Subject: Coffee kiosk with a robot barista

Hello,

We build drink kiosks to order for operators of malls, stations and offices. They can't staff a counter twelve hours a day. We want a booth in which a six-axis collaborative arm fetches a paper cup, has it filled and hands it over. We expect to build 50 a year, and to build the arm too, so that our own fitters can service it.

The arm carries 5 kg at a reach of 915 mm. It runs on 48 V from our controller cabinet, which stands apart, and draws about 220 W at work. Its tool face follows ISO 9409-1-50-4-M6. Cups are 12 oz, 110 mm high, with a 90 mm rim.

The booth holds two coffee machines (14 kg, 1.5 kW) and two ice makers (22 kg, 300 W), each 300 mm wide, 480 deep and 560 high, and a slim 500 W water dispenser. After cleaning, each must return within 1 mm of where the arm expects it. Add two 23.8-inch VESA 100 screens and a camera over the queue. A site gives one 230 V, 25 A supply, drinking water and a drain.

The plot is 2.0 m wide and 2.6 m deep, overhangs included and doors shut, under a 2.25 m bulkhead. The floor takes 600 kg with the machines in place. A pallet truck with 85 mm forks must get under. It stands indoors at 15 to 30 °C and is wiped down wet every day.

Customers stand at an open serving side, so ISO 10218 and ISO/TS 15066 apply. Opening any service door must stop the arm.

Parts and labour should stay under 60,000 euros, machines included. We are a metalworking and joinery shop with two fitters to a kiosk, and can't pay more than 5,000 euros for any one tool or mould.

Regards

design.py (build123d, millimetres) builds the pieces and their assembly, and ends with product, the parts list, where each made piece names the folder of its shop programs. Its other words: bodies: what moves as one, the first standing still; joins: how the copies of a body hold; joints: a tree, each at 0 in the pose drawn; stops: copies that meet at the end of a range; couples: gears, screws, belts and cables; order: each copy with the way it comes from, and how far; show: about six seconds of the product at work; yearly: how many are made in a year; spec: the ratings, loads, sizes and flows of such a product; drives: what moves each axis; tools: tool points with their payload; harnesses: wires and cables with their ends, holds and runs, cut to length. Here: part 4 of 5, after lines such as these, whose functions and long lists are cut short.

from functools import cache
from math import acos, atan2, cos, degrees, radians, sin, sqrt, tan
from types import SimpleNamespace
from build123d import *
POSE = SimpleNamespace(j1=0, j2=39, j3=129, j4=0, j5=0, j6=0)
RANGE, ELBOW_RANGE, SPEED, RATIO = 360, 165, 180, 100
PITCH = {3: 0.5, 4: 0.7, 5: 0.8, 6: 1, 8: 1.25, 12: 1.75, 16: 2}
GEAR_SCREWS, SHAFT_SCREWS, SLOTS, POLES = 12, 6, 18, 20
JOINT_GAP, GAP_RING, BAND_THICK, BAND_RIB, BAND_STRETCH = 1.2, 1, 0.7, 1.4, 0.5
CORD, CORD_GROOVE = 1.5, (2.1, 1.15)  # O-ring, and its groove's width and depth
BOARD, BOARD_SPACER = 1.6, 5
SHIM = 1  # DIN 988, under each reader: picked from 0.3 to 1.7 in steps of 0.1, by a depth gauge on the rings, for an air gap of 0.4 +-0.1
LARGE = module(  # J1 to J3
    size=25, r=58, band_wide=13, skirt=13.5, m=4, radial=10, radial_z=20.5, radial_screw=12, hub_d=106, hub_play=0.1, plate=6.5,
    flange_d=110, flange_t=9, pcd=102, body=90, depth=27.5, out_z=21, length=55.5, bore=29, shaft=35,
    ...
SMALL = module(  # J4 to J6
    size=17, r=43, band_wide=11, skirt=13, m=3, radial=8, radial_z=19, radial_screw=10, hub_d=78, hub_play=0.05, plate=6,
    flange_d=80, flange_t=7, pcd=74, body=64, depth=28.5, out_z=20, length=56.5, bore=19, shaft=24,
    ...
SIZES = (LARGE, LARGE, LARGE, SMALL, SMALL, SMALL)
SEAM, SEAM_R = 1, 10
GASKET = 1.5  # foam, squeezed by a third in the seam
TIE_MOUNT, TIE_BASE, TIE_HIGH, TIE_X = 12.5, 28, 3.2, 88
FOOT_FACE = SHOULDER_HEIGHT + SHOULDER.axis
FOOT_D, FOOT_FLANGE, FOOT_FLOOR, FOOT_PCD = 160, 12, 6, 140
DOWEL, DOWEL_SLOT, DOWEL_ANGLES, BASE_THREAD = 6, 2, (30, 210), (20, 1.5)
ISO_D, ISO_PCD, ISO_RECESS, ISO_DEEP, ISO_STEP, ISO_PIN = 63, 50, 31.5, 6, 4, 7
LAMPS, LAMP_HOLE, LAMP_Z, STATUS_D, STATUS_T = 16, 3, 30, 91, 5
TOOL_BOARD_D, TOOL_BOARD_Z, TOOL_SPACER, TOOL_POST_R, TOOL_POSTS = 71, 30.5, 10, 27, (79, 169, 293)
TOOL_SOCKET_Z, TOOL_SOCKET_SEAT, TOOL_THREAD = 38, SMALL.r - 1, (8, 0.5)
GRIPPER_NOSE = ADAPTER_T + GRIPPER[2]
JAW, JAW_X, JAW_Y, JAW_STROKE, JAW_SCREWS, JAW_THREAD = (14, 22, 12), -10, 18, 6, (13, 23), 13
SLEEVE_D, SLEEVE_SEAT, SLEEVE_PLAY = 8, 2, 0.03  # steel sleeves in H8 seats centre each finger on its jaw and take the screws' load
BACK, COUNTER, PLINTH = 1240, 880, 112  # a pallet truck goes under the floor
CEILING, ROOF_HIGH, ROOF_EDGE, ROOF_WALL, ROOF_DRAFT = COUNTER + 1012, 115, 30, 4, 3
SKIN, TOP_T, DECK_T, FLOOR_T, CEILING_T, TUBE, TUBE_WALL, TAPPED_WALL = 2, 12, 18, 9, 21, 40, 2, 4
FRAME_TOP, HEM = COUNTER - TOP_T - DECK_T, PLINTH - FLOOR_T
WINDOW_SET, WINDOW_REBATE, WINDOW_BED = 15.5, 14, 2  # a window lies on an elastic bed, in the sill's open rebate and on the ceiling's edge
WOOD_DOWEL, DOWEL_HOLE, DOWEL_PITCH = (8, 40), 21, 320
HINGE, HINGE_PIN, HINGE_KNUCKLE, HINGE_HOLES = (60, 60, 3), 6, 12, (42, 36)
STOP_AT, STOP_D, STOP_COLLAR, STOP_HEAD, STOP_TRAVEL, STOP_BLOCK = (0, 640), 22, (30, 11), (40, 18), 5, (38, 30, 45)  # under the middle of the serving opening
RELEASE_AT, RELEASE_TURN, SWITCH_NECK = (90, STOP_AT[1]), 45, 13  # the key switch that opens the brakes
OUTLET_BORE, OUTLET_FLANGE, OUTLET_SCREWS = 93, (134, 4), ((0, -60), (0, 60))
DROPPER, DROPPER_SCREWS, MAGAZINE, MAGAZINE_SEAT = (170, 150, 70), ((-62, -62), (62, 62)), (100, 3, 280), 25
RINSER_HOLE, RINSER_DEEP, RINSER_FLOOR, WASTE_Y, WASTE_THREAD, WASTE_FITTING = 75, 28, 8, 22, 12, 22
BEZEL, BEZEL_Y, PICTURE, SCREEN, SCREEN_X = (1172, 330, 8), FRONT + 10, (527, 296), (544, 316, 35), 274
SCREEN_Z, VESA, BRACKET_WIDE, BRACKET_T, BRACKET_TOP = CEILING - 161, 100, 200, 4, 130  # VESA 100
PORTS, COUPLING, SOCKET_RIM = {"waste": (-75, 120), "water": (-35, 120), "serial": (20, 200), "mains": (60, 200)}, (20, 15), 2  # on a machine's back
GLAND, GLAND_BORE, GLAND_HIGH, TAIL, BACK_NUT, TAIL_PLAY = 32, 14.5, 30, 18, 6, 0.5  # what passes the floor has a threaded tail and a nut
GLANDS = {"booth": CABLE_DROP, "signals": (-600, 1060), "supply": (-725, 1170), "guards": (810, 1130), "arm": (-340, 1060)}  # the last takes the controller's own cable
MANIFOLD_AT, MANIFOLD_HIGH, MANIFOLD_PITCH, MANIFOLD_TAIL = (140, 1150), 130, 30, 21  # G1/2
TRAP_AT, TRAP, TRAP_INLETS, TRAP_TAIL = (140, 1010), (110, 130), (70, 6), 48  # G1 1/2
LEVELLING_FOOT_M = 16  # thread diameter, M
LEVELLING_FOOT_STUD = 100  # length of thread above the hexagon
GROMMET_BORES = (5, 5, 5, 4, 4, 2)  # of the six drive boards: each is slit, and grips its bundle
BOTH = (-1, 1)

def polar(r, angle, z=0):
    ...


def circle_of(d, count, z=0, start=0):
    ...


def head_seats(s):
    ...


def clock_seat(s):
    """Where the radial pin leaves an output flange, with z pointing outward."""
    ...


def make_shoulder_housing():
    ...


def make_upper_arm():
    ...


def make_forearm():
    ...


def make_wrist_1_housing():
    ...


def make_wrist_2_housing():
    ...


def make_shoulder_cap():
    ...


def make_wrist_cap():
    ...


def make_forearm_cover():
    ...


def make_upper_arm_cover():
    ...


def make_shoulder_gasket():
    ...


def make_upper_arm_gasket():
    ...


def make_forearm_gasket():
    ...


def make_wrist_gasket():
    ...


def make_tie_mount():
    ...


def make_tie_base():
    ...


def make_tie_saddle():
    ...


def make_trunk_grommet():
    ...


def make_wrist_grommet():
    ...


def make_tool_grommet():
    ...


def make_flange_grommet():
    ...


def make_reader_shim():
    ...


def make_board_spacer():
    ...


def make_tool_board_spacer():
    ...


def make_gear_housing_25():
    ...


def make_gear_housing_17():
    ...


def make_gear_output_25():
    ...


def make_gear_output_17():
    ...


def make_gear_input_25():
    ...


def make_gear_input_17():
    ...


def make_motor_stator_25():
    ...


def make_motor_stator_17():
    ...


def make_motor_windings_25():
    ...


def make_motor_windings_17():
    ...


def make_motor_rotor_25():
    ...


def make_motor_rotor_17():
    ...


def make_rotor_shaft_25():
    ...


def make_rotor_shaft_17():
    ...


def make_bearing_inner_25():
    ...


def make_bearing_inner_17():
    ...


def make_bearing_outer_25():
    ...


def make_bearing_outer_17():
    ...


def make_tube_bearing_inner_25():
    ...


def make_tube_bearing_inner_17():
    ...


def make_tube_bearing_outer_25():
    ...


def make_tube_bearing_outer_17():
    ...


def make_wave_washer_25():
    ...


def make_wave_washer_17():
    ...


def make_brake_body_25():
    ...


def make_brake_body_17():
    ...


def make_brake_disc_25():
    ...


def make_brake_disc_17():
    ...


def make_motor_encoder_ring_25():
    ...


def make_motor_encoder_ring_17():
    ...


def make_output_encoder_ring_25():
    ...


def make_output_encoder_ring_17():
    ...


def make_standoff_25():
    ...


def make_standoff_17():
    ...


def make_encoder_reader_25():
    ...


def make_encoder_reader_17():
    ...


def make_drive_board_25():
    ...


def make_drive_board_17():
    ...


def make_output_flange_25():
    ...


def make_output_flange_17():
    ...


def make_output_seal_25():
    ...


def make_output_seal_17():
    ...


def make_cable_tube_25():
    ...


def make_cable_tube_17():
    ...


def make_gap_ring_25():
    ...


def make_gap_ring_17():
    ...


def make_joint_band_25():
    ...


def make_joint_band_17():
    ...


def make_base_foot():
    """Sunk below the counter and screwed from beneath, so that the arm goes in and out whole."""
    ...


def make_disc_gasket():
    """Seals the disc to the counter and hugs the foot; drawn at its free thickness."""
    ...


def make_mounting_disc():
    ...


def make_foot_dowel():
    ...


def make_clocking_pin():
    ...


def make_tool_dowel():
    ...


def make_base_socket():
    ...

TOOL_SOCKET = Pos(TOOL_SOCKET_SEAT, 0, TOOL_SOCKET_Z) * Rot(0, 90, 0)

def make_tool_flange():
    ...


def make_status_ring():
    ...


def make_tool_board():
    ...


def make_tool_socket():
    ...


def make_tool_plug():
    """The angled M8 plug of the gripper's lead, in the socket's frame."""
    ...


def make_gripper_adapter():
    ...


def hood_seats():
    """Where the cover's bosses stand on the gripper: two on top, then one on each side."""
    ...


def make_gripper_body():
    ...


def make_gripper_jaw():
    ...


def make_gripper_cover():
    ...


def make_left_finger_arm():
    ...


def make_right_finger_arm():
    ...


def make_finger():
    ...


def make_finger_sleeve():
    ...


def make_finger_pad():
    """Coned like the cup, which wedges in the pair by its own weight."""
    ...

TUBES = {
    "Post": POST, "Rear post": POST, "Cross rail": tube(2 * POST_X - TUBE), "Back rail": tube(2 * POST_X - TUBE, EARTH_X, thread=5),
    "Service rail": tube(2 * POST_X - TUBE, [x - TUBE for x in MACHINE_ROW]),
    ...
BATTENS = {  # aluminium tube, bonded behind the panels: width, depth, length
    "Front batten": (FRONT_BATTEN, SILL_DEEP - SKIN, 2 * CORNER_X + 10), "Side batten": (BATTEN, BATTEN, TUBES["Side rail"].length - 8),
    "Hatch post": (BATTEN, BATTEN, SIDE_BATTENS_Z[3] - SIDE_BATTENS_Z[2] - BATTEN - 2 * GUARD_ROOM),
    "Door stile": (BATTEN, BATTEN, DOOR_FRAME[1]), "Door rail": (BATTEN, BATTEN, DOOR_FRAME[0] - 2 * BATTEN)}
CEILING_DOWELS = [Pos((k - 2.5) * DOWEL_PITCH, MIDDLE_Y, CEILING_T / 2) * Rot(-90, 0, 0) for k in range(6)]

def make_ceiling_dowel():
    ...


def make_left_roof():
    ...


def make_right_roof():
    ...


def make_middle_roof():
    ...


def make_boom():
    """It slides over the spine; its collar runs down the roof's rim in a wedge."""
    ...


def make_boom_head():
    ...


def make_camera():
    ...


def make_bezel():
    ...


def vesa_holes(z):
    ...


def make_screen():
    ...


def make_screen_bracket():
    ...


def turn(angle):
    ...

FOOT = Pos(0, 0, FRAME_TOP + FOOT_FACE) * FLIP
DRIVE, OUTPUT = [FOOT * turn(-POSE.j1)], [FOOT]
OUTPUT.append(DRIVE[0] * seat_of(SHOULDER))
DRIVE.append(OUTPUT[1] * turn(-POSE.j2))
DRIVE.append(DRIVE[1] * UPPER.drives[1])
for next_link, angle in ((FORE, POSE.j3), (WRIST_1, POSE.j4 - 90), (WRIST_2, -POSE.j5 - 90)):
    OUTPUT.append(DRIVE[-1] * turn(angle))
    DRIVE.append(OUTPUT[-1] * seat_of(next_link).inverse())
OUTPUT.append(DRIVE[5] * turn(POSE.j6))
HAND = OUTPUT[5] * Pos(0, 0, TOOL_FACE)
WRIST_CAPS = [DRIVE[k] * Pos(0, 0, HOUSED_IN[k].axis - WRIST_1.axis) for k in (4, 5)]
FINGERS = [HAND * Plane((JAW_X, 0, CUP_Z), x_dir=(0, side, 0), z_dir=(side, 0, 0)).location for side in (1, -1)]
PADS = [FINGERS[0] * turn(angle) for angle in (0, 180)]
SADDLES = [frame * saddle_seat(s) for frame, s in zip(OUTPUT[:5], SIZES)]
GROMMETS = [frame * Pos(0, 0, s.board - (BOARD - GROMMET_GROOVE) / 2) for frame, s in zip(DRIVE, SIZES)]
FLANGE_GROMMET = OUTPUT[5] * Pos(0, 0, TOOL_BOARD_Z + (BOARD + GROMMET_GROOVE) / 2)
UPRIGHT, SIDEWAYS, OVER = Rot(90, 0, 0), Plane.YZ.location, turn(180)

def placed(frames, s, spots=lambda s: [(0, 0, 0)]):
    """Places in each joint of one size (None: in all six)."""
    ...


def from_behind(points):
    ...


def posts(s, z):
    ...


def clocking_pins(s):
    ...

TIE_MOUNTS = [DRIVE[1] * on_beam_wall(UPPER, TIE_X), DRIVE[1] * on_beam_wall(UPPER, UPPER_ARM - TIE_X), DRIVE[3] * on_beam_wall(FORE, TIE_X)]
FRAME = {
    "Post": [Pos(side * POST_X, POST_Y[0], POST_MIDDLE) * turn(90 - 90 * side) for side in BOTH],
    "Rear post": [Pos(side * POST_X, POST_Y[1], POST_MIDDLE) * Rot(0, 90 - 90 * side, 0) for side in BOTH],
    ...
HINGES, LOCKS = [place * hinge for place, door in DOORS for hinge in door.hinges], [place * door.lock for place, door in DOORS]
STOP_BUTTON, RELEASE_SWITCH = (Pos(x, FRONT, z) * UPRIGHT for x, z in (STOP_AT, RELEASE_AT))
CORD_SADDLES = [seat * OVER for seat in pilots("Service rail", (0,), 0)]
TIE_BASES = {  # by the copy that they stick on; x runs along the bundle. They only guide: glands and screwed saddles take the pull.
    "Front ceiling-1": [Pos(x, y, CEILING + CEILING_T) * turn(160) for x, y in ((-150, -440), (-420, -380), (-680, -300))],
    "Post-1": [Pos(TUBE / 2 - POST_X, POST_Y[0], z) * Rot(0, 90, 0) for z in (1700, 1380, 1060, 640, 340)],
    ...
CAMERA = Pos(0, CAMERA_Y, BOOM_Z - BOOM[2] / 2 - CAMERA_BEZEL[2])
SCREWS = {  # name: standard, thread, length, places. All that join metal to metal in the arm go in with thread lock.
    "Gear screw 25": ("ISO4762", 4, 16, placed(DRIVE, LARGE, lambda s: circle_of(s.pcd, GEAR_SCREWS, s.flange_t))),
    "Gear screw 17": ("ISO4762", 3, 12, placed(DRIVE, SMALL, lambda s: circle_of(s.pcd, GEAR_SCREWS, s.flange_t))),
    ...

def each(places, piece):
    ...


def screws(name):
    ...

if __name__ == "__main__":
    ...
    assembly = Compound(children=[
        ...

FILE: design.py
        *each([Pos(0, -WOOD_DOWEL[1] / 2, CEILING) * place for place in CEILING_DOWELS], make_ceiling_dowel()),  # Ceiling dowel
        Pos(0, 0, CEILING) * make_left_roof(),  # Left roof-1
        Pos(0, 0, CEILING) * make_middle_roof(),  # Middle roof-1
        Pos(0, 0, CEILING) * make_right_roof(),  # Right roof-1
        Pos(0, 0, CEILING) * make_boom(),  # Boom-1
        Pos(0, 0, CEILING) * make_boom_head(),  # Boom head-1
        CAMERA * make_camera(),  # Camera-1
        Pos(0, BEZEL_Y, CEILING) * UPRIGHT * make_bezel(),  # Bezel-1
        *each([Pos(side * SCREEN_X, BEZEL_Y, SCREEN_Z) * UPRIGHT for side in BOTH], make_screen()),  # Screen
        *each([Pos(side * SCREEN_X, BEZEL_Y + SCREEN[2], SCREEN_Z) for side in BOTH], make_screen_bracket()),  # Screen bracket
        Pos(0, 0, COUNTER + SEAM) * make_mounting_disc(),  # Mounting disc-1
        Pos(0, 0, COUNTER + SEAM - GASKET) * make_disc_gasket(),  # Disc gasket-1
        FOOT * make_base_foot(),  # Base foot-1
        FOOT * Pos(0, 0, FOOT_FACE) * make_base_socket(),  # Base socket-1
        *each([Pos(polar(FOOT_PCD / 2, a, FRAME_TOP - 10)) for a in DOWEL_ANGLES], make_foot_dowel()),  # Foot dowel
        DRIVE[0] * make_shoulder_housing(),  # Shoulder housing-1
        DRIVE[0] * make_shoulder_cap(),  # Shoulder cap-1
        DRIVE[0] * make_shoulder_gasket(),  # Shoulder gasket-1
        DRIVE[1] * make_upper_arm(),  # Upper arm-1
        *each(DRIVE[1:3], make_upper_arm_cover()),  # Upper arm cover
        *each(DRIVE[1:3], make_upper_arm_gasket()),  # Upper arm gasket
        DRIVE[3] * make_forearm(),  # Forearm-1
        DRIVE[3] * make_forearm_cover(),  # Forearm cover-1
        DRIVE[3] * make_forearm_gasket(),  # Forearm gasket-1
        DRIVE[4] * make_wrist_1_housing(),  # Wrist 1 housing-1
        DRIVE[5] * make_wrist_2_housing(),  # Wrist 2 housing-1
        *each(WRIST_CAPS, make_wrist_cap()),  # Wrist cap
        *each(WRIST_CAPS, make_wrist_gasket()),  # Wrist gasket
        *each(placed(DRIVE, LARGE), make_gear_housing_25()),  # Gear housing 25
        *each(placed(OUTPUT, LARGE), make_gear_output_25()),  # Gear output 25
        *each(placed(DRIVE, LARGE), make_gear_input_25()),  # Gear input 25
        *each(placed(DRIVE, LARGE), make_motor_stator_25()),  # Motor stator 25
        *each(placed(DRIVE, LARGE), make_motor_windings_25()),  # Motor windings 25
        *each(placed(DRIVE, LARGE), make_motor_rotor_25()),  # Motor rotor 25
        *each(placed(DRIVE, LARGE), make_rotor_shaft_25()),  # Rotor shaft 25
        *each(placed(DRIVE, LARGE), make_bearing_inner_25()),  # Bearing inner 25
        *each(placed(DRIVE, LARGE), make_bearing_outer_25()),  # Bearing outer 25
        *each(placed(OUTPUT, LARGE), make_tube_bearing_inner_25()),  # Tube bearing inner 25
        *each(placed(DRIVE, LARGE), make_tube_bearing_outer_25()),  # Tube bearing outer 25
        *each(placed(DRIVE, LARGE), make_wave_washer_25()),  # Wave washer 25
        *each(placed(DRIVE, LARGE), make_brake_body_25()),  # Brake body 25
        *each(placed(DRIVE, LARGE), make_brake_disc_25()),  # Brake disc 25
        *each(placed(DRIVE, LARGE), make_motor_encoder_ring_25()),  # Motor encoder ring 25
        *each(placed(OUTPUT, LARGE), make_output_encoder_ring_25()),  # Output encoder ring 25
        *each(placed(DRIVE, LARGE, lambda s: posts(s, s.wall)), make_standoff_25()),  # Standoff 25
        *each(placed(DRIVE, LARGE, lambda s: from_behind([(0, 0, s.reader)])), make_encoder_reader_25()),  # Encoder reader 25
        *each(placed(DRIVE, LARGE, lambda s: from_behind([(0, 0, s.board)])), make_drive_board_25()),  # Drive board 25
        *each(placed(OUTPUT, LARGE), make_output_flange_25()),  # Output flange 25
        *each(placed(OUTPUT, LARGE, lambda s: [(0, 0, s.out_z + CORD_GROOVE[1] / 2)]), make_output_seal_25()),  # Output seal 25
        *each(placed(OUTPUT, LARGE), make_cable_tube_25()),  # Cable tube 25
        *each(placed(OUTPUT, LARGE, lambda s: [(0, 0, s.mouth - GAP_RING)]), make_gap_ring_25()),  # Gap ring 25
        *each(placed(OUTPUT, LARGE, lambda s: [(0, 0, s.mouth - GAP_RING / 2)]), make_joint_band_25()),  # Joint band 25
        *each(placed(DRIVE, SMALL), make_gear_housing_17()),  # Gear housing 17
        *each(placed(OUTPUT, SMALL), make_gear_output_17()),  # Gear output 17
        *each(placed(DRIVE, SMALL), make_gear_input_17()),  # Gear input 17
        *each(placed(DRIVE, SMALL), make_motor_stator_17()),  # Motor stator 17
        *each(placed(DRIVE, SMALL), make_motor_windings_17()),  # Motor windings 17
        *each(placed(DRIVE, SMALL), make_motor_rotor_17()),  # Motor rotor 17
        *each(placed(DRIVE, SMALL), make_rotor_shaft_17()),  # Rotor shaft 17
        *each(placed(DRIVE, SMALL), make_bearing_inner_17()),  # Bearing inner 17
        *each(placed(DRIVE, SMALL), make_bearing_outer_17()),  # Bearing outer 17
        *each(placed(OUTPUT, SMALL), make_tube_bearing_inner_17()),  # Tube bearing inner 17
        *each(placed(DRIVE, SMALL), make_tube_bearing_outer_17()),  # Tube bearing outer 17
        *each(placed(DRIVE, SMALL), make_wave_washer_17()),  # Wave washer 17
        *each(placed(DRIVE, SMALL), make_brake_body_17()),  # Brake body 17
        *each(placed(DRIVE, SMALL), make_brake_disc_17()),  # Brake disc 17
        *each(placed(DRIVE, SMALL), make_motor_encoder_ring_17()),  # Motor encoder ring 17
        *each(placed(OUTPUT, SMALL), make_output_encoder_ring_17()),  # Output encoder ring 17
        *each(placed(DRIVE, SMALL, lambda s: posts(s, s.wall)), make_standoff_17()),  # Standoff 17
        *each(placed(DRIVE, SMALL, lambda s: from_behind([(0, 0, s.reader)])), make_encoder_reader_17()),  # Encoder reader 17
        *each(placed(DRIVE, SMALL, lambda s: from_behind([(0, 0, s.board)])), make_drive_board_17()),  # Drive board 17
        *each(placed(OUTPUT, SMALL), make_output_flange_17()),  # Output flange 17
        *each(placed(OUTPUT, SMALL, lambda s: [(0, 0, s.out_z + CORD_GROOVE[1] / 2)]), make_output_seal_17()),  # Output seal 17
        *each(placed(OUTPUT, SMALL), make_cable_tube_17()),  # Cable tube 17
        *each(placed(OUTPUT, SMALL, lambda s: [(0, 0, s.mouth - GAP_RING)]), make_gap_ring_17()),  # Gap ring 17
        *each(placed(OUTPUT, SMALL, lambda s: [(0, 0, s.mouth - GAP_RING / 2)]), make_joint_band_17()),  # Joint band 17
        *each(placed(DRIVE, None, lambda s: posts(s, s.reader + SHIM)), make_reader_shim()),  # Reader shim
        *each(placed(DRIVE, None, lambda s: posts(s, s.reader - BOARD)), make_board_spacer()),  # Board spacer
        *each(placed(OUTPUT, None, clocking_pins), make_clocking_pin()),  # Clocking pin
        *each(GROMMETS[:3], make_trunk_grommet()),  # Trunk grommet
        *each(GROMMETS[3:5], make_wrist_grommet()),  # Wrist grommet
        GROMMETS[5] * make_tool_grommet(),  # Tool grommet-1
        FLANGE_GROMMET * make_flange_grommet(),  # Flange grommet-1
        *each(SADDLES, make_tie_saddle()),  # Tie saddle
        *each(TIE_MOUNTS, make_tie_mount()),  # Tie mount
        *each(sum(TIE_BASES.values(), []), make_tie_base()),  # Tie base
        OUTPUT[5] * make_tool_flange(),  # Tool flange-1
        OUTPUT[5] * Pos(0, 0, LAMP_Z - STATUS_T / 2) * make_status_ring(),  # Status ring-1
        OUTPUT[5] * Pos(0, 0, TOOL_BOARD_Z) * make_tool_board(),  # Tool board-1
        *each([OUTPUT[5] * Pos(polar(TOOL_POST_R, a, TOOL_BOARD_Z + BOARD)) for a in TOOL_POSTS], make_tool_board_spacer()),  # Tool board spacer
        OUTPUT[5] * TOOL_SOCKET * make_tool_socket(),  # Tool socket-1
        OUTPUT[5] * TOOL_SOCKET * make_tool_plug(),  # Tool plug-1
        HAND * Pos(ISO_PCD / 2, 0, -5) * make_tool_dowel(),  # Tool dowel-1
        HAND * make_gripper_adapter(),  # Gripper adapter-1
        HAND * make_gripper_body(),  # Gripper body-1
        *each([HAND * Pos(JAW_X, side * JAW_Y, GRIPPER_NOSE) * turn(90 - 90 * side) for side in (1, -1)], make_gripper_jaw()),  # Gripper jaw
        HAND * make_gripper_cover(),  # Gripper cover-1
        HAND * make_left_finger_arm(),  # Left finger arm-1
        HAND * make_right_finger_arm(),  # Right finger arm-1
        *each([HAND * Pos(JAW_X, side * y, GRIPPER_NOSE + JAW[2] - SLEEVE_SEAT) for side in (1, -1) for y in JAW_SCREWS], make_finger_sleeve()),  # Finger sleeve
        *each(FINGERS, make_finger()),  # Finger
        *each(PADS, make_finger_pad()),  # Finger pad
        *screws("Gear screw 25"),  # Gear screw 25
        *screws("Gear screw 17"),  # Gear screw 17
        *screws("Output screw 25"),  # Output screw 25
        *screws("Output screw 17"),  # Output screw 17
        *screws("Shaft screw 25"),  # Shaft screw 25
        *screws("Shaft screw 17"),  # Shaft screw 17
        *screws("Brake screw 25"),  # Brake screw 25
        *screws("Brake screw 17"),  # Brake screw 17
        *screws("Link screw 25"),  # Link screw 25
        *screws("Link screw 17"),  # Link screw 17
        *screws("Board screw"),  # Board screw
        *screws("Cover screw"),  # Cover screw
        *screws("Saddle screw"),  # Saddle screw
        *screws("Foot screw"),  # Foot screw
        *screws("Disc screw"),  # Disc screw
        *screws("Tool board screw"),  # Tool board screw
        *screws("Adapter screw with thread lock"),  # Adapter screw with thread lock
        *screws("Gripper screw"),  # Gripper screw
        *screws("Hood screw"),  # Hood screw
        *screws("Finger screw"),  # Finger screw
        *screws("Ceiling screw"),  # Ceiling screw
        *screws("Side screw"),  # Side screw
        *screws("Floor screw"),  # Floor screw
        *screws("Hanger screw"),  # Hanger screw
        *screws("Hinge screw"),  # Hinge screw
        *screws("Earth screw"),  # Earth screw
        *screws("Box screw"),  # Box screw
        *screws("Cord saddle screw"),  # Cord saddle screw
        *screws("Guard screw"),  # Guard screw
        *screws("Door screw"),  # Door screw
        *screws("Dropper screw"),  # Dropper screw
        *screws("Roof screw"),  # Roof screw
        *screws("Screen screw"),  # Screen screw
        *screws("Bracket screw"),  # Bracket screw
        *screws("Boom screw"),  # Boom screw
    ])


# ================================================================ the product
GREY, ORANGE, WHITE = "#3e3e41 paint", "#f0682c paint", "#f1f2f4 paint"
SHEET_AL, BAR_AL, CAST_AL, STEEL, STAINLESS = "aluminium 5052-H32", "aluminium 6061-T6", "aluminium A356", "mild steel S235", "stainless steel 304"
MADE = [
    (CAST_AL, GREY, "Shoulder housing", "Upper arm"),
    (CAST_AL, ORANGE, "Forearm", "Wrist 1 housing", "Wrist 2 housing"),
    ("PA12", GREY, "Shoulder cap", "Upper arm cover"),
    ("PA12", ORANGE, "Forearm cover", "Wrist cap", "Gripper cover", "Left finger arm", "Right finger arm"),
    ("PA12", WHITE, "Boom", "Boom head", "Left lower sill", "Left upper sill", "Right lower sill", "Right upper sill"),
    ("foam", "black rubber", "Shoulder gasket", "Upper arm gasket", "Forearm gasket", "Wrist gasket", "Disc gasket"),  # closed-cell EPDM, sticky on one side
    ("steel C45", "bright steel", "Rotor shaft 25", "Rotor shaft 17"),
    ("aluminium 7075-T6", "aluminium", "Output flange 25", "Output flange 17"),
    (BAR_AL, "aluminium", "Cable tube 25", "Cable tube 17", "Tool flange"),
    (BAR_AL, "black anodised aluminium", "Base foot", "Gripper adapter", "Finger"),
    ("PTFE", "white plastic", "Gap ring 25", "Gap ring 17"),
    ("rubber NBR", "black rubber", "Joint band 25", "Joint band 17", "Finger pad"),
    ("FR4", "green plastic", "Drive board 25", "Drive board 17", "Tool board"),
    ("acrylic", "#35e06a plastic", "Status ring"),
    ("acetal (POM)", "black plastic", "Cup outlet"),
    ("ABS", "black plastic", "Pickup ring", "Drip cup"),
    ("acrylic", "clear", "Cup magazine"),
    (STAINLESS, "stainless steel", "Mounting disc", "Machine wall", "Apron", "Drain cover"),
    ("stainless steel 303", "stainless steel", "Finger sleeve"),
    (STEEL, WHITE, *FRAME, "Foot plate", "Post cap", "Rear cap", "Pedestal plate", "Box plate"),
    ("aluminium 6063-T6", "aluminium", *BATTENS),
    ("plywood", WHITE, "Front floor", "Rear floor", "Front deck", "Rear deck", "Front ceiling", "Rear ceiling"),
    ("acrylic", "#f4f1ec plastic", "Counter", "Kerb", "Foot guide", "Dispenser stop", "Bezel", "Recess lip"),
    ("acrylic", "clear smoked #5a4f42", "Left window", "Right window"),
    ("ABS", "#f1f2f4 plastic", "Left roof", "Middle roof", "Right roof"),
    ("aluminium 6063-T6", WHITE, "Front sill"),
    (SHEET_AL, WHITE, "Front panel", "Left corner panel", "Right corner panel", "Left side panel", "Right side panel", "Back door", "Cup hatch",
     "Left cabinet", "Right cabinet", "Cup shelf", "Screen bracket"),
]
pieces = {name: {"folder": name.lower().replace(" ", "_"), "material": material, "finish": finish} for material, finish, *names in MADE for name in names}


def bought(name, what, material, finish, grams, threads=None):
    pieces[name] = {"bought": what, "material": material, "finish": finish, "grams": grams, **({"threads": threads} if threads else {})}


def threads(m, points, along, pitch=None, male=False):
    return [{"male": male, "d": m, "pitch": pitch or PITCH[m], "from": list(p), "to": list(Vector(p) + Vector(along))} for p in points]


for s, torques, gear_g, motor, motor_g, bearing, bearing_g, steady, steady_g, brake, brake_g in (
        (LARGE, (87, 140), (1380, 420, 200), 2, (283, 190, 216), 6709, 12, 6905, 21, 2, (310, 18)),
        (SMALL, (31, 51), (655, 200, 120), 0.5, (68, 72, 54), 6707, 8, 6002, 15, 0.5, (105, 9))):
    gear = (f"strain wave reducer, hollow unit {s.size}, {RATIO} to 1, high torque type, {torques[0]} N m at 2000 rpm, {torques[1]} N m permissible average, "
            f"bore {s.bore}, crossed roller output, flange {s.flange_d}")
    motor = f"frameless torque motor {s.stator} x {s.stack}, bore {s.rotor_bore}, {motor} N m, 48 V, 3000 rpm"
    bearing = "thin section ball bearing {}, {} x {} x {}".format(bearing, *s.bearing)
    steady = "deep groove ball bearing {} ZZ, {} x {} x {}".format(steady, *s.tube_bearing)
    brake = f"hollow spring-applied brake {brake} N m, 48 V, bore {s.bearing[0]}, {s.brake_d} x {s.brake_t}"
    for name, *rest in (
            ("Gear housing", gear, "alloy steel", "grey steel", gear_g[0]),
            ("Gear output", gear, "bearing steel", "bright steel", gear_g[1], threads(s.m, circle_of(s.out_pcd, GEAR_SCREWS, s.out_z), (0, 0, -1.5 * s.m - 1))),
            ("Gear input", gear, "alloy steel", "bright steel", gear_g[2], threads(3, circle_of(s.in_pcd, SHAFT_SCREWS, s.in_z), (0, 0, 5))),
            ("Motor stator", motor, "laminated silicon steel", "steel", motor_g[0]),
            ("Motor windings", motor, "copper, potted", "copper", motor_g[1]),
            ("Motor rotor", motor, "steel ring with neodymium magnets", "nickel", motor_g[2]),
            ("Bearing inner", bearing, "bearing steel", "bright steel", bearing_g),
            ("Bearing outer", bearing, "bearing steel", "bright steel", bearing_g),
            ("Tube bearing inner", steady, "bearing steel", "bright steel", steady_g),
            ("Tube bearing outer", steady, "bearing steel", "bright steel", steady_g),
            ("Wave washer", f"bearing preload wave washer for a {s.bearing[1]} bore, 2.5 free, 1 fitted", "spring steel", "blackened steel", 1),
            ("Brake body", brake, STEEL, "zinc steel", brake_g[0]),
            ("Brake disc", brake, "steel disc with linings", "black linings", brake_g[1]),
            ("Motor encoder ring", f"absolute magnetic encoder ring, axial, bore {s.ring_bore}, 17 bit", "stainless steel 430", "blackened steel", 12),
            ("Output encoder ring", f"absolute magnetic encoder ring on a hub, axial, bore {s.tube}, 20 bit", "stainless steel 430", "blackened steel", 18),
            ("Encoder reader", f"two-track absolute encoder reader for joint {s.size}, multi-turn, SPI, 3.3 V", "FR4", "green plastic", 14),
            ("Standoff", f"male-female hexagon standoff M3 x {s.post} + 6, {s.post_flats} across flats, brass", "brass", "brass", round(s.post * s.post_flats ** 2 / 145, 1),
             threads(3, [(0, 0, 0)], (0, 0, -6), male=True) + threads(3, [(0, 0, s.post)], (0, 0, -9)))):
        bought(f"{name} {s.size}", *rest)
    pieces[f"Output seal {s.size}"] = {"bought": f"ORING {s.oring}x{CORD}"}
GRIPPER_UNIT = "electric parallel gripper, servo motor with encoder and spring-applied holding brake, rack and pinion, cup sensor, 24 V 0.5 A, 140 N, 12 stroke a jaw"
bought("Gripper body", GRIPPER_UNIT, "aluminium", "black anodised aluminium", 620,
       [thread for seat in hood_seats() for thread in threads(3, [seat.position], Plane(seat).z_dir * -8)])
bought("Gripper jaw", GRIPPER_UNIT, "alloy steel", "blackened steel", 40,
       threads(4, [(0, y - JAW_Y, JAW[2] - SLEEVE_SEAT) for y in JAW_SCREWS], (0, 0, SLEEVE_SEAT - JAW_THREAD)))
bought("Ceiling dowel", "beech dowel 8 x 40", "beech", "beech", 1.4)
bought("Tie mount", "self-adhesive cable tie mount 12.5 x 12.5", "PA6", "white plastic", 0.3)
bought("Tie base", "self-adhesive cable tie mount 28 x 28", "PA6", "white plastic", 1.5)
bought("Tie saddle", "screw-on cable tie mount 15 x 7, for M3", "PA6", "white plastic", 0.2)
for name, k, grams in (("Trunk", 0, 2.3), ("Wrist", 3, 0.8), ("Tool", 5, 0.8), ("Flange", 5, 0.8)):
    bought(f"{name} grommet", f"slit strain relief grommet for a hole of {SIZES[k].cable_hole}, bore {GROMMET_BORES[k]}, panel 1.5", "rubber", "black rubber", grams)
bought("Reader shim", "shim ring DIN 988 3 x 6, pack of 0.3 to 1.7 picked at assembly, 1 nominal", "steel", "bright steel", 0.17)
bought("Board spacer", "round spacer M3 x 5, bore 3.2, outside 6, aluminium", "aluminium", "aluminium", 0.3)
bought("Tool board spacer", "round spacer M3 x 10, bore 3.2, outside 6, aluminium", "aluminium", "aluminium", 0.5)
bought("Base socket", "M23 hybrid panel connector, 3 + PE 28 A and 4 signal 8 A, crimp contacts, PE on its shell", "brass", "nickel", 60,
       threads(BASE_THREAD[0], [(0, 0, 0)], (0, 0, -FOOT_FLOOR), BASE_THREAD[1], True))
bought("Tool socket", "M8 panel socket, 4 pins, 30 V 3 A, with leads", "brass", "nickel", 6, threads(TOOL_THREAD[0], [(0, 0, 0)], (0, 0, -6), TOOL_THREAD[1], True))
bought("Tool plug", "M8 angled cable plug, 4 pins, 30 V 3 A", "TPU", "#2f5a45 plastic", 9)
LEVELLER = "levelling foot M16 x 100, base 80, 800 kg"  # it is set once and locked, so its thread and ball are not listed as joints
bought("Levelling foot stud", LEVELLER, "zinc steel", "zinc steel", 230, threads(LEVELLING_FOOT_M, [(0, 0, 0)], (0, 0, LEVELLING_FOOT_STUD), male=True))
bought("Levelling foot base", LEVELLER, "pa6", "black plastic", 35)
for name in ("Fixed", "Door"):
    bought(f"{name} hinge leaf", "surface hinge 60 x 60 x 3, stainless, two M5 a leaf, 40 kg a pair", STAINLESS, "stainless steel", 62)
for name, grams in (("barrel", 28), ("plug", 28), ("nut", 3), ("cam", 12)):
    bought(f"Lock {name}", "cam lock 19 x 32, cam 35, 2 keys, keyed alike", "zinc", "chrome", grams)
for name, finish, grams in (("body", "yellow plastic", 12), ("head", "red plastic", 18), ("contacts", "black plastic", 35)):
    bought(f"Stop button {name}", "emergency stop button 22, head 40, latching, twist to release, 2 NC, 24 V 2 A", "PA6", finish, grams)
for name, finish, grams in (("body", "black plastic", 20), ("plug", "chrome", 18), ("contacts", "black plastic", 35)):
    bought(f"Release switch {name}", "key switch 22, spring return, 2 NO, 24 V 2 A", "PA6", finish, grams)
bought("Guard switch", "coded magnetic safety switch 36 x 26 x 13, two channels, on within 8, 24 V 0.1 A, IP67, M8 socket", "PA6", "red plastic", 40)
bought("Guard actuator", "coded magnet 36 x 26 x 13 for a door interlock", "PA6", "red plastic", 25)
bought("Fan", "axial fan 180 x 65 with finger guard and speed signal, 24 V 14 W, 400 m3/h free, 250 m3/h at 30 Pa", "aluminium and PA6", "black plastic", 900)

bought("Mains box", "distribution box IP65, 200 x 155 x 90, 230 V 25 A: two-pole main switch with 30 mA residual current trip, five 10 A breakers, "
       "earth bar and eight cable glands", "PC", "grey plastic", 1600)
bought("Cord saddle", "screw-on cable tie mount 45 x 21, for a 5 screw, 500 N", "PA6", "black plastic", 6)
for name, nut_name, what, material, finish, grams, tail, pitch in (
        ("Cable gland", "Gland nut", "split cable gland M32 for ready-made leads, clamps 11 to 17, with lock nut", "PA6", "grey plastic", (30, 4), GLAND, 1.5),
        ("Water manifold", "Manifold nut", "drinking water manifold, G1/2 bulkhead inlet with stop valve and double check valve, five 8 push-in outlets, 10 bar",
         "lead-free brass", "nickel", (650, 17), MANIFOLD_TAIL, 1.814),
        ("Waste trap", "Trap nut", "vented waste trap, six 12 push-in inlets with an air break, G1 1/2 bulkhead outlet, 95 C", "PP", "white plastic", (300, 5),
         TRAP_TAIL, 2.309)):
    bought(name, what, material, finish, grams[0], threads(tail, [(0, 0, 0)], (0, 0, -TAIL), pitch, True))
    bought(nut_name, what, material, finish, grams[1], threads(tail, [(0, 0, 0)], (0, 0, BACK_NUT), pitch))
for name, grams in (("Left sill bed", 23), ("Right sill bed", 23), ("Head bed", 25)):
    bought(name, f"neutral glazing silicone for acrylic, {name.lower()} {WINDOW_BED} thick", "silicone rubber", "black rubber", grams)
bought("Cup dropper", "cup dropper for 90 mm rims, scroll escapement with gear motor and empty switch, 24 V 6 W", "ABS", "grey plastic", 650,
       threads(4, [(*at, 0) for at in (*OUTLET_SCREWS, *DROPPER_SCREWS)], (0, 0, 10)))
bought("Thumb screw", "knurled thumb screw DIN 464 M4 x 12, stainless", STAINLESS, "stainless steel", 9, threads(4, [(0, 0, 0)], (0, 0, -12), male=True))
bought("Waste fitting", "straight push-in fitting M12 for a 12 hose, thread with sealant", "brass", "nickel", 42,
       threads(WASTE_THREAD, [(0, 0, 0)], (0, 0, -RINSER_FLOOR), male=True))
bought("Cord grommet", "rubber grommet for an 80 hole, bore 74, panel 2", "rubber", "black rubber", 8)
bought("Light strip", "LED light bar with diffuser, 1014 long, 12 V 10 W", "PC", "#e6f0ff plastic", 220)
bought("Screen", "open-frame LCD monitor 23.8 inch with networked media player, 12 V 25 W, VESA 100", "steel and glass", "#262b3d plastic", 3200,
       threads(4, vesa_holes(-SCREEN[2]), (0, 0, 9)))
bought("Camera", "flush dome network camera 70, Power over Ethernet 48 V 3 W", "PC", "black plastic", 90)
bought("Coffee machine", "automatic coffee machine, a self-contained counter appliance with a drained tray, 230 V 1500 W, RS-232", "steel and plastics", "black plastic", 14000)
bought("Ice maker", "ice dispenser, a self-contained counter appliance with a drained tray, 230 V 300 W, RS-232", "steel and plastics", "black plastic", 22000)
bought("Water dispenser", "water dispenser, a self-contained counter appliance with a drained tray, 230 V 500 W, RS-232", "steel and plastics", "black plastic", 4500)
pieces["Foot dowel"], pieces["Tool dowel"] = {"bought": "ISO2338 6x20"}, {"bought": "ISO2338 6x12"}
pieces["Clocking pin"], pieces["Foot lock nut"] = {"bought": "ISO2338 3x8"}, {"bought": "ISO4032 M16"}
pieces["Hinge nut"] = pieces["Earth nut"] = {"bought": "ISO4032 M5"}
pieces["Door nut"] = {"bought": "ISO4032 M4"}
for name, (standard, m, length, _) in SCREWS.items():
    pieces[name] = {"bought": f"{standard} {'' if standard == 'TAPPING' else 'M'}{m}x{length}"}


def spot(frame, *point):
    return [round(v, 3) for v in (frame * Pos(*point)).position]


def way(frame, *direction):
    return [round(v, 6) for v in ((frame * Pos(*direction)).position - frame.position).normalized()]


def run_of(name, count, first=0):
    return [f"{name}-{first + i + 1}" for i in range(count)]


def one(name, k):
    """The copy of a joint part that belongs to joint k."""
    return f"{name} {SIZES[k].size}-{k % 3 + 1}"


def several(name, k, count):
    return run_of(f"{name} {SIZES[k].size}", count, k % 3 * count)


def all_of(name):
    return run_of(name, len(SCREWS[name][3] if name in SCREWS else FRAME[name]))


def ties_on(copy):
    return [name for name, on, _ in TIES if on == copy]


def bolted_on(n):
    """What is bolted inside a door (3: inside the side panel), each with its screws and nuts."""
    units = [(f"Guard actuator-{n + 1}" if n < 3 else "Guard switch-3", 2, 2 * n), *[(f"Fan-{n + 1}", 4, 8 + 4 * n)] * (n < 2)]
    return [([unit], run_of("Door screw", count, first), run_of("Door nut", count, first)) for unit, count, first in units]


# ---------------------------------------------------------------- bodies, joints and drives
LINKS = ("kiosk", "shoulder", "upper arm", "forearm", "wrist 1", "wrist 2", "tool")
AXES = ("J1 base", "J2 shoulder", "J3 elbow", "J4 wrist 1", "J5 wrist 2", "J6 tool")
HOUSINGS = ("Shoulder housing-1", "Upper arm-1", "Upper arm-1", "Forearm-1", "Wrist 1 housing-1", "Wrist 2 housing-1")
SOCKETS = ("Base foot-1", "Shoulder housing-1", "Forearm-1", "Wrist 1 housing-1", "Wrist 2 housing-1", "Tool flange-1")
COVERS = ("Shoulder cap-1", "Upper arm cover-1", "Upper arm cover-2", "Forearm cover-1", "Wrist cap-1", "Wrist cap-2")
GASKETS = ("Shoulder gasket-1", "Upper arm gasket-1", "Upper arm gasket-2", "Forearm gasket-1", "Wrist gasket-1", "Wrist gasket-2")
GRIPS = (*run_of("Trunk grommet", 3), *run_of("Wrist grommet", 2), "Tool grommet-1")
bodies = {name: [] for name in LINKS}
joints, couples, drives, joins = [], [], [], []
for k, (axis, s) in enumerate(zip(AXES, SIZES)):
    housed, driven = (LINKS[k + 1], LINKS[k]) if k < 2 else (LINKS[k], LINKS[k + 1])  # J1 and J2 ride on their own outputs
    bodies[housed] += [one(n, k) for n in ("Gear housing", "Motor stator", "Motor windings", "Bearing outer", "Wave washer", "Brake body",
                                           "Encoder reader", "Drive board")]
    bodies[housed] += [*several("Gear screw", k, GEAR_SCREWS), *several("Brake screw", k, 3), *several("Standoff", k, 3), COVERS[k], GASKETS[k],
                       *run_of("Reader shim", 3, 3 * k), *run_of("Board spacer", 3, 3 * k), *run_of("Board screw", 3, 3 * k),
                       *run_of("Cover screw", 4, 4 * k), GRIPS[k]]
    bodies[driven] += [one(n, k) for n in ("Gear output", "Output flange", "Output seal", "Cable tube", "Tube bearing inner", "Output encoder ring",
                                           "Gap ring", "Joint band")]
    bodies[driven] += [*several("Output screw", k, GEAR_SCREWS), *several("Link screw", k, s.radial), *run_of("Clocking pin", 2, 2 * k), SOCKETS[k]]
    bodies[driven] += [f"{name}-{k + 1}" for name in ("Tie saddle", "Saddle screw") if k < len(SADDLES)]
    rotor = f"J{k + 1} rotor"
    bodies[rotor] = [one(n, k) for n in ("Gear input", "Rotor shaft", "Motor rotor", "Bearing inner", "Tube bearing outer", "Brake disc", "Motor encoder ring")]
    bodies[rotor] += several("Shaft screw", k, SHAFT_SCREWS)
    # The arm's own ranges. Its controller narrows them where a link would meet the booth or another link.
    limit, now = ELBOW_RANGE if k == 2 else RANGE, getattr(POSE, f"j{k + 1}")
    line = {"type": "hinge", "at": spot(DRIVE[k], 0, 0, s.band), "axis": way(DRIVE[k], 0, 0, -1 if k in (0, 1, 4) else 1)}
    joints += [{"name": axis, "on": LINKS[k], "moves": LINKS[k + 1], "range": [-limit - now, limit - now], **line},
               {"name": rotor, "on": housed, "moves": rotor, **line}]
    couples.append({"follows": rotor, "drive": axis, "ratio": RATIO if k < 2 else -RATIO, "between": [one("Gear input", k), one("Gear output", k)], "unit": True})
    # Rated: the motor's torque through the gear, at 60 to 70 %, within the gear's permissible average; peak: the gear's limit.
    # Stretched out level with 5 kg on top of the gripper, J2 asks 134 N m of its 140, and its brake holds 200.
    drives.append({"joint": axis, "by": [one("Motor stator", k), one("Motor rotor", k)], "rated": s.rated, "peak": s.peak, "speed": SPEED, "brake": True})
    joins += [[one("Motor stator", k), HOUSINGS[k], "glue"], [one("Motor rotor", k), one("Rotor shaft", k), "glue"],
              [one("Bearing inner", k), one("Rotor shaft", k), "press"], [one("Motor encoder ring", k), one("Rotor shaft", k), "glue"],
              [one("Cable tube", k), one("Output flange", k), "glue"], [one("Output encoder ring", k), one("Cable tube", k), "glue"],
              [one("Tube bearing outer", k), one("Rotor shaft", k), "glue"],  # this and the encoder rings: a weak compound that a puller breaks
              [GASKETS[k], HOUSINGS[k], "glue"], *[[pin, one("Output flange", k), "press"] for pin in run_of("Clocking pin", 2, 2 * k)],
              [one("Joint band", k), SOCKETS[k], "press"]]  # stretched on, with its rib in the gap
bodies["upper arm"] += ["Upper arm-1", *run_of("Tie mount", 2)]
bodies["forearm"] += ["Tie mount-3"]
TIES = [(f"Tie mount-{n + 1}", on, place) for n, (on, place) in enumerate(zip(HOUSINGS[1:4], TIE_MOUNTS))]
TIES += [(f"Tie base-{n + 1}", *base) for n, base in enumerate((on, place) for on, places in TIE_BASES.items() for place in places)]
joins += [[name, on, "glue"] for name, on, _ in TIES]
bodies["tool"] += ["Status ring-1", "Tool board-1", "Tool socket-1", "Tool plug-1", "Tool dowel-1", "Gripper adapter-1", "Gripper body-1", "Gripper cover-1",
                   "Flange grommet-1", *run_of("Tool board spacer", 3), *all_of("Tool board screw"), *all_of("Adapter screw with thread lock"),
                   *all_of("Gripper screw"), *all_of("Hood screw")]
for n, (hand, side) in enumerate((("Left", 1), ("Right", -1))):
    name, sleeves = f"{hand.lower()} finger", run_of("Finger sleeve", 2, 2 * n)
    bodies[name] = [f"Gripper jaw-{n + 1}", f"{hand} finger arm-1", f"Finger-{n + 1}", f"Finger pad-{n + 1}", *run_of("Finger screw", 2, 2 * n), *sleeves]
    joints.append({"name": name, "type": "slide", "on": "tool", "moves": name, "at": spot(HAND, JAW_X, side * JAW_Y, GRIPPER_NOSE),
                   "axis": way(HAND, 0, side, 0), "range": [-JAW_STROKE, JAW_STROKE]})
    joins += [[f"Finger pad-{n + 1}", f"Finger-{n + 1}", "glue"], *[[f"{hand} finger arm-1", sleeve, "glue"] for sleeve in sleeves]]
couples.append({"follows": "right finger", "drive": "left finger", "ratio": 1, "between": ["Gripper jaw-2", "Gripper jaw-1"], "unit": True})
drives.append({"joint": "left finger", "by": ["Gripper body-1", "Gripper jaw-1"], "rated": 140, "peak": 140, "speed": 50, "brake": True})
stops = [{"joint": "left finger", "at": side * JAW_STROKE, "between": ["Gripper jaw-1", "Gripper body-1"]} for side in BOTH]
DOOR_NAMES = (("left door", "Back door-1"), ("right door", "Back door-2"), ("cup hatch", "Cup hatch-1"))
for n, (name, sheet) in enumerate(DOOR_NAMES):
    lock, hinge, stiffeners = f"{name} lock", HINGES[2 * n], [*run_of("Door stile", 2, 2 * n), *run_of("Door rail", 3, 3 * n)]
    bodies[name] = [sheet, *run_of("Door hinge leaf", 2, 2 * n), *run_of("Hinge screw", 4, 4 * n), *run_of("Hinge nut", 4, 4 * n),
                    f"Lock barrel-{n + 1}", f"Lock nut-{n + 1}", *[copy for unit in bolted_on(n) for copy in sum(unit, [])]]
    bodies[lock] = [f"Lock plug-{n + 1}", f"Lock cam-{n + 1}"]
    if n < 2:
        bodies[name] += [*stiffeners, f"Earth screw-{n + 1}", f"Earth nut-{n + 1}", f"Earth nut-{n + 5}", *ties_on(stiffeners[1])]
        joins += [[stiffener, sheet, "glue"] for stiffener in stiffeners]
    joints += [{"name": name, "type": "hinge", "on": "kiosk", "moves": name, "at": spot(hinge, 0, 0, HINGE_KNUCKLE / 2 + 0.5), "axis": way(hinge, 0, 1, 0),
                "range": [0, 180], "after": {lock: 90}, "holds_by": "hand"},
               {"name": lock, "type": "hinge", "on": name, "moves": lock, "at": spot(LOCKS[n], 0, 0, 0), "axis": way(LOCKS[n], 0, 0, 1),
                "range": [0, 90], "holds_by": [f"Lock barrel-{n + 1}", f"Lock plug-{n + 1}"]}]
bodies["stop button"] = ["Stop button head-1"]
joints.append({"name": "stop button", "type": "slide", "on": "kiosk", "moves": "stop button", "at": spot(STOP_BUTTON, 0, 0, 0), "axis": way(STOP_BUTTON, 0, 0, -1),
               "range": [0, STOP_TRAVEL], "holds_by": ["Stop button body-1", "Stop button head-1"]})
stops += [{"joint": "stop button", "at": end, "between": ["Stop button head-1", "Stop button body-1"]} for end in (0, STOP_TRAVEL)]
bodies["release key"] = ["Release switch plug-1"]
joints.append({"name": "release key", "type": "hinge", "on": "kiosk", "moves": "release key", "at": spot(RELEASE_SWITCH, 0, 0, 0), "axis": way(RELEASE_SWITCH, 0, 0, -1),
               "range": [0, RELEASE_TURN], "holds_by": ["Release switch body-1", "Release switch plug-1"]})


# ---------------------------------------------------------------- joins of the booth
def tube_ends(name, place):
    return [(place * Pos(0, 0, side * (TUBES[name].length + TUBE) / 2)).position for side in BOTH]


tubes = {f"{name}-{i + 1}": tube_ends(name, place) for name, places in FRAME.items() for i, place in enumerate(places)}
joins += [[a, b, "weld"] for a, ends in tubes.items() for b, (p, q) in tubes.items() if a != b  # MAG, wherever a tube butts on another
          and any(1 < (e - p).length < (q - p).length - 1 and (e - p).length + (q - e).length < (q - p).length + 0.1 for e in ends)]
POSTS, CAPS, BEAMS = all_of("Post") + all_of("Rear post"), run_of("Post cap", 2) + run_of("Rear cap", 2), [*all_of("Roof beam"), "Screen beam-1"]
joins += [[plate, post, "weld"] for plates in (run_of("Foot plate", 4), CAPS) for plate, post in zip(plates, POSTS)]
joins += [[upper, beam, "weld"] for upper in (*all_of("Purlin"), "Spine-1") for beam in BEAMS]
joins += [["Pedestal plate-1", f"Pedestal rail-{n}", "weld"] for n in (2, 4)] + [["Box plate-1", "Service rail-1", "weld"]]
BONDED = {  # elastic panel adhesive, so that no fastener shows on the customer's side; only the windows' beds have a thickness here
    "Front floor-1": ("Cross rail-1", "Cross rail-3", "Front rail-1"),
    "Rear floor-1": ("Cross rail-3", "Back rail-1"),
    "Rear deck-1": ("Cross rail-4", "Service rail-1", "Counter-1"),
    "Front deck-1": ("Cross rail-2", "Cross rail-4", "Front rail-2", "Counter-1", "Light strip-1", "Front sill-1", "Left lower sill-1", "Right lower sill-1"),
    "Front panel-1": ("Front sill-1", "Front floor-1"),
    **dict.fromkeys(run_of("Front batten", 3), ("Front panel-1", "Leg-5", "Leg-6")),
    "Left side panel-1": run_of("Side batten", 5),
    "Right side panel-1": (*run_of("Side batten", 4, 5), "Hatch post-1"),
    **{f"{hand} corner panel-1": (f"{hand} lower sill-1", f"{hand} upper sill-1", "Front floor-1") for hand in ("Left", "Right")},
    **{f"{hand} sill bed-1": (f"{hand} lower sill-1", f"{hand} upper sill-1", f"{hand} window-1") for hand in ("Left", "Right")},
    **{f"Head bed-{n}": (f"{hand} window-1", "Front ceiling-1") for n, hand in enumerate(("Left", "Right"), 1)},
    "Left cabinet-1": ("Post-1", "Machine wall-1"),
    "Right cabinet-1": ("Post-2", "Machine wall-1", "Recess lip-1"),
    "Cup shelf-1": ("Post-2", "Counter-1"),
    "Counter-1": ("Pickup ring-1", "Kerb-1", "Foot guide-1", "Dispenser stop-1"),  # bedded watertight; a bead of the same closes the joints round counter, drip cup and light strip
    "Drip cup-1": ("Front deck-1", "Rear deck-1"),
    "Bezel-1": ("Screen-1", "Screen-2"),
    "Rear ceiling-1": ("Front ceiling-1",),
    "Boom head-1": ("Boom-1", "Camera-1"),
}
joins += [[a, b, "glue"] for a, others in BONDED.items() for b in others]
joins += [[name, f"{half} ceiling-1", "glue"] for name in run_of("Ceiling dowel", len(CEILING_DOWELS)) for half in ("Front", "Rear")]
APPLIANCES = [*run_of("Coffee machine", 2), *run_of("Ice maker", 2), "Water dispenser-1"]
joins += [[name, "Counter-1", "rests"] for name in (*APPLIANCES, "Apron-1")] + [["Drain cover-1", "Drip cup-1", "rests"]]
joins += [[f"Cup magazine-{n}", f"Cup dropper-{n}", "rests"] for n in (1, 2)]  # these, the apron and the drain cover lift out for washing
joins += [[f"Foot dowel-{n}", "Pedestal plate-1", "press"] for n in (1, 2)]
joins += [["Disc gasket-1", "Mounting disc-1", "glue"], ["Status ring-1", "Tool flange-1", "glue"], ["Tool dowel-1", "Gripper adapter-1", "press"]]
joins += [["Tool plug-1", "Tool socket-1", "press"]]  # pushed on, and locked by its own coupling nut

# ---------------------------------------------------------------- order of assembly
ABOVE, BELOW, AHEAD, BEHIND, LEFT, RIGHT = [0, 0, 1], [0, 0, -1], [0, -1, 0], [0, 1, 0], [-1, 0, 0], [1, 0, 0]


def put(copies, come=None, travel=60, **more):
    return {"put": [copies] if isinstance(copies, str) else list(copies), **({"from": come, "travel": travel} if come else {}), **more}


def group(name, *steps):
    return {"group": name, "steps": list(steps)}


def fit_drive(k):
    """Stator, gear and output from the front; bearing, brake, encoders and board from behind."""
    front, back, part = way(DRIVE[k], 0, 0, 1), way(DRIVE[k], 0, 0, -1), lambda *names: [one(n, k) for n in names]
    moves = ((way(TIE_MOUNTS[(k - 1) % 3], 0, 0, 1), 21), (way(DRIVE[k], -1, 0, 0), TIE_X - 30), (back, 60))
    mounts = [put(f"Tie mount-{k}", path=[[far * v for v in along] for along, far in moves])] if k in (1, 2, 3) else []
    return [
        *mounts, put(part("Motor stator", "Motor windings"), front, 100),
        group(f"rotor {k + 1}", put(part("Rotor shaft")), put(part("Motor rotor"), front),
              put(part("Gear housing", "Gear output", "Gear input"), front), put(several("Shaft screw", k, SHAFT_SCREWS), back, 80)),
        put(f"@rotor {k + 1}", front, 130), put(several("Gear screw", k, GEAR_SCREWS), front), put(part("Gap ring"), front),
        group(f"output {k + 1}", put(part("Output flange")), put(f"Clocking pin-{2 * k + 1}", back),
              put(f"Clocking pin-{2 * k + 2}", way(OUTPUT[k] * clock_seat(SIZES[k]), 0, 0, 1)), put(part("Cable tube"), back), put(part("Output seal"), back, 140)),
        put(f"@output {k + 1}", front, 140), put(several("Output screw", k, GEAR_SCREWS), front),
        *[put(f"{name}-{k + 1}", front) for name in ("Tie saddle", "Saddle screw") if k < len(SADDLES)],
        *[put(copies, back, 110) for copies in (
            several("Standoff", k, 3), part("Bearing inner", "Bearing outer"), part("Wave washer"), part("Brake body", "Brake disc"),
            several("Brake screw", k, 3), part("Tube bearing inner", "Tube bearing outer"), part("Motor encoder ring"), part("Output encoder ring"),
            run_of("Reader shim", 3, 3 * k), part("Encoder reader"), run_of("Board spacer", 3, 3 * k), part("Drive board"), GRIPS[k], run_of("Board screw", 3, 3 * k))]]


def close_joint(k):
    seats = [OUTPUT[k] * seat for seat in head_seats(SIZES[k])]
    return [*[put(name, way(seat, 0, 0, 1), 20) for name, seat in zip(several("Link screw", k, SIZES[k].radial), seats)],
            put(one("Joint band", k), in_place="opened")]


def close_cover(k):
    back = way(DRIVE[k], 0, 0, -1)
    return [put(GASKETS[k], back, 80), put(COVERS[k], back, 80), put(run_of("Cover screw", 4, 4 * k), back, 80)]


def add_link(k, name):
    come = way(DRIVE[k], 0, 0, -1 if k < 2 else 1)
    return [put(f"@{name}", come), *close_joint(k)]


def bolt_on(n, outside, inside):
    return [put(copies, come) for unit in bolted_on(n) for copies, come in zip(unit, (inside, outside, inside))]


def hang_door(n):
    (name, sheet), outside, inside = DOOR_NAMES[n], way(LOCKS[n], 0, 0, 1), way(LOCKS[n], 0, 0, -1)
    frame = [put(run_of("Door stile", 2, 2 * n), inside), put(run_of("Door rail", 3, 3 * n), inside), put(ties_on(f"Door stile-{2 * n + 2}"), inside),
             put(f"Earth screw-{n + 1}", outside), put(f"Earth nut-{n + 1}", inside), put(f"Earth nut-{n + 5}", inside)] if n < 2 else []
    return [group(name, put(sheet), *[put([f"Fixed hinge leaf-{2 * n + k}", f"Door hinge leaf-{2 * n + k}"], outside) for k in (1, 2)],
                  put(run_of("Hinge screw", 4, 4 * n), outside), put(run_of("Hinge nut", 4, 4 * n), inside),
                  put([f"Lock barrel-{n + 1}", f"Lock plug-{n + 1}"], outside), put(f"Lock nut-{n + 1}", inside), *frame, *bolt_on(n, outside, inside)),
            put(f"@{name}", outside), put(run_of("Hinge screw", 4, 12 + 4 * n), outside), put(f"Lock cam-{n + 1}", inside, 20)]


out = way(HAND, 0, 0, 1)
arm = group(  # built, mastered and tried on the bench
    "arm", group("shoulder", put(HOUSINGS[0]), *fit_drive(0)), group("upper arm", put(HOUSINGS[1]), *fit_drive(1), *fit_drive(2)),
    put("Base foot-1"), put("Base socket-1", BELOW), put("Disc gasket-1", ABOVE), put("Mounting disc-1", ABOVE),
    group("lower arm", put("@shoulder"), *add_link(1, "upper arm")), *add_link(0, "lower arm"),
    *[step for k in (3, 4, 5) for step in (group(LINKS[k], put(HOUSINGS[k]), *fit_drive(k)), *add_link(k - 1, LINKS[k]))],
    group("tool", put("Tool flange-1"), put("Status ring-1", out), put("Tool socket-1", way(HAND, 1, 0, 0)),
          *[put(copies, way(HAND, 0, 0, -1)) for copies in (run_of("Tool board spacer", 3), "Tool board-1", "Flange grommet-1", all_of("Tool board screw"))]),
    *add_link(5, "tool"),
    *[step for k in range(6) for step in close_cover(k)],
    group("adapter", put("Gripper adapter-1"), put("Tool dowel-1", way(HAND, 0, 0, -1))),
    put("@adapter", out), put(all_of("Adapter screw with thread lock"), out), put(["Gripper body-1", *run_of("Gripper jaw", 2)], out),
    put(all_of("Gripper screw"), out, 120), put("Tool plug-1", way(HAND, 1, 0, 0), 12), put("Gripper cover-1", way(HAND, 1, 0, 0), 100),
    *[put(name, way(HAND * seat, 0, 0, 1)) for name, seat in zip(all_of("Hood screw"), hood_seats())],
    put(run_of("Finger sleeve", 4), out), put(["Left finger arm-1", "Right finger arm-1"], out),
    put(run_of("Finger", 2), out), put(all_of("Finger screw"), out, 100), put(run_of("Finger pad", 2), way(HAND, 1, 0, 0)))
order = [
    put("Cross rail-1"), put(["Pedestal rail-1", "Pedestal rail-3", "Outrigger-1", "Outrigger-3"], ABOVE), put(["Cross rail-3", "Front rail-1"], ABOVE),
    put(all_of("Leg"), ABOVE), put(["Cross rail-2", "Front rail-2"], ABOVE),
    put(["Pedestal rail-2", "Pedestal rail-4", "Outrigger-2", "Outrigger-4"], ABOVE), put(["Cross rail-4", "Pedestal plate-1"], ABOVE),
    put(["Side rail-1", "Side rail-2"], LEFT), put(["Side rail-3", "Side rail-4"], RIGHT), put(POSTS[::2], LEFT), put(POSTS[1::2], RIGHT),
    put("Service rail-1", ABOVE), put("Box plate-1", AHEAD), put(["Back rail-1", "Top rail-1"], BEHIND), put("Mullion-1", BEHIND),
    put(run_of("Foot plate", 4), BELOW), put(CAPS, ABOVE), put("Front floor-1", BELOW), put("Rear floor-1", BELOW), put(all_of("Floor screw"), BELOW),
    *[step for n in (1, 2, 3, 4) for step in (
        group(f"leveller {n}", put([f"Levelling foot stud-{n}", f"Levelling foot base-{n}"]), put(f"Foot lock nut-{n}", ABOVE, 90)),
        put(f"@leveller {n}", BELOW, 80))],
    put("Front deck-1", ABOVE, 1100), put("Rear deck-1", ABOVE, 1100), put("Counter-1", ABOVE, 1100), put(run_of("Foot dowel", 2), ABOVE),
    put(["Kerb-1", "Foot guide-1", "Dispenser stop-1"], ABOVE), put(run_of("Earth screw", 2, 4), ABOVE), put("Earth screw-7", BEHIND), put("Mains box-1", BEHIND), put(all_of("Box screw"), BEHIND),
    put([*run_of("Cable gland", len(GLANDS)), "Water manifold-1", "Waste trap-1"], ABOVE), put([*run_of("Gland nut", len(GLANDS)), "Manifold nut-1", "Trap nut-1"], BELOW),
    put([*run_of("Cord saddle", len(CORD_SADDLES)), *run_of("Guard switch", 2)], BELOW), put(all_of("Cord saddle screw") + all_of("Guard screw"), BELOW),
    *[put(ties_on(copy), way(TIE_BASES[copy][0], 0, 0, 1)) for copy in TIE_BASES if copy in (*tubes, "Front deck-1", "Counter-1")],
    arm, put("@arm", ABOVE, 80), put(all_of("Foot screw"), BELOW), put(all_of("Disc screw"), ABOVE),
    group("shelf", put("Cup shelf-1"), put(run_of("Cup dropper", 2), ABOVE), put(all_of("Dropper screw"), BELOW)), put("@shelf", ABOVE, 1100),
    put(run_of("Cup magazine", 2), ABOVE), put(run_of("Cup outlet", 2), BELOW), put(run_of("Thumb screw", 4), BELOW),
    put(["Left cabinet-1", "Right cabinet-1"], ABOVE, 1100), put("Recess lip-1", LEFT), put(["Cord grommet-1", *ties_on("Right cabinet-1")], RIGHT),
    put("Machine wall-1", ABOVE, 1100), put(run_of("Earth screw", 2, 2), AHEAD), put(run_of("Earth nut", 2, 2), BEHIND), put("Earth nut-7", BEHIND),
    put("Apron-1", AHEAD, 80), put(["Pickup ring-1", "Light strip-1"], ABOVE),
    group("drain", put("Drip cup-1"), put("Waste fitting-1", BELOW)), put("@drain", ABOVE),
    put("Drain cover-1", ABOVE), put(APPLIANCES[:-1], ABOVE, 1100), put(APPLIANCES[-1], path=[[0, 0, COUPLING[1] + 1], [-60, 0, 0]]),
    put(run_of("Front batten", 3), AHEAD), put("Front sill-1", AHEAD), put("Front panel-1", AHEAD),
    put(["Stop button body-1", "Stop button head-1"], AHEAD), put(["Release switch body-1", "Release switch plug-1"], AHEAD),
    put(["Stop button contacts-1", "Release switch contacts-1"], BEHIND),
    *[put([f"Left {name}-1", f"Right {name}-1"], ABOVE, 900) for name in ("corner panel", "lower sill", "upper sill", "window")],
    put(["Left sill bed-1", "Right sill bed-1"], in_place="poured"),
    group("ceiling", put("Front ceiling-1"), put(run_of("Ceiling dowel", len(CEILING_DOWELS)), BEHIND), put("Rear ceiling-1", BEHIND),
          put(ties_on("Front ceiling-1"), ABOVE), group("roof frame", put("Spine-1"), put(BEAMS, BELOW), put(all_of("Purlin"), ABOVE)),
          put("@roof frame", ABOVE), put(all_of("Hanger screw"), BELOW), put(run_of("Screen bracket", 2), BELOW), put(all_of("Bracket screw"), BELOW),
          put(run_of("Screen", 2), AHEAD), put(all_of("Screen screw"), BEHIND)),
    put("@ceiling", ABOVE, 400), put(all_of("Ceiling screw"), ABOVE, 100), put(run_of("Head bed", 2), in_place="poured"),
    put("Bezel-1", AHEAD), *hang_door(0), *hang_door(1),
    put("Middle roof-1", ABOVE, 130), put("Boom-1", AHEAD, 300), put(all_of("Boom screw"), ABOVE), put("Boom head-1", AHEAD), put("Camera-1", BELOW),
    group("left side", put("Left side panel-1"), put(run_of("Side batten", 5), RIGHT)), put("@left side", LEFT), put(run_of("Side screw", 8), LEFT),
    group("right side", put("Right side panel-1"), put(run_of("Side batten", 4, 5), LEFT), put("Hatch post-1", LEFT), *hang_door(2),
          put(run_of("Hinge nut", 4, 12), LEFT), put(ties_on("Side batten-9"), LEFT), *bolt_on(3, RIGHT, LEFT)),
    put("@right side", RIGHT), put(run_of("Side screw", 8, 8), RIGHT),
    put(["Left roof-1", "Right roof-1"], ABOVE, 130), put(all_of("Roof screw"), ABOVE),
]

# ---------------------------------------------------------------- wiring
# The controller stands in a cabinet of its own and is left out. On the M23 socket under the foot it gives earth, the CAN pair and three rails:
#   +48V for the motor bridges: 15 A without end, 30 A for two seconds, fused at 16 A slow, which is 4 A on each of four 6 A pins. It also holds the braking resistor.
#   +48V_SAFE for the brake coils: 1 A, fused at 1.6 A. The gripper has its 24 V only while this rail is up.
#   +48V_LOGIC for gate drivers, controllers, encoders and tool board: 0.5 A, fused at 1 A. The rails meet nowhere in the arm, so no motor can feed these two.
# The stop buttons on kiosk and pendant and the switches of doors and hatch go to its safety relay, each with two channels. The drives then brake the arm,
# and after 0.5 s contactors drop +48V, +48V_SAFE and the droppers' 24 V, so that the six spring brakes close; encoders and bus go on watching the standstill.
# While the key beside the front stop button is held turned, +48V_SAFE alone comes back: the drives short their motors' windings and open the brakes,
# and the arm is pushed clear by hand, with no motor supply.
# It limits speed and force by motor current and by each joint's two encoders.
# For the booth it gives 12 V (screens, light strip) and 24 V (cup droppers, fans) on outlets fused at 3 A, Ethernet (screens; camera, with its power)
# and a serial line for each drink machine. Their mains come from the booth's own box: 4.1 kW, or 18 A of its 25, each behind a 10 A breaker and the 30 mA trip.
# The bus runs from board to board through the hollow shafts, as loose fine-stranded wires and a twisted pair, held by the board's grommet and the flange's saddle.
# Each drive board has the bridge for its motor (J3), the brake's switch with a 0.5 A fuse (J4) and the port of the motor and output encoders (J5);
# the wrist's boards pass +48V on through a 10 A fuse.
# Each section is threaded as its two links are brought together, but listed after their screws
# The tool board makes 24 V, limited to 1 A, for the gripper with its cup sensor, and for the status lamps.
BUS = ((20, 15, 1), (20, 15, 0.8), (20, 15, 0.6), (20, 11, 0.4), (24, 7.4, 0.25), (24, 3.7, 0.15))  # AWG of the four wires a pole; amps of motors and brakes
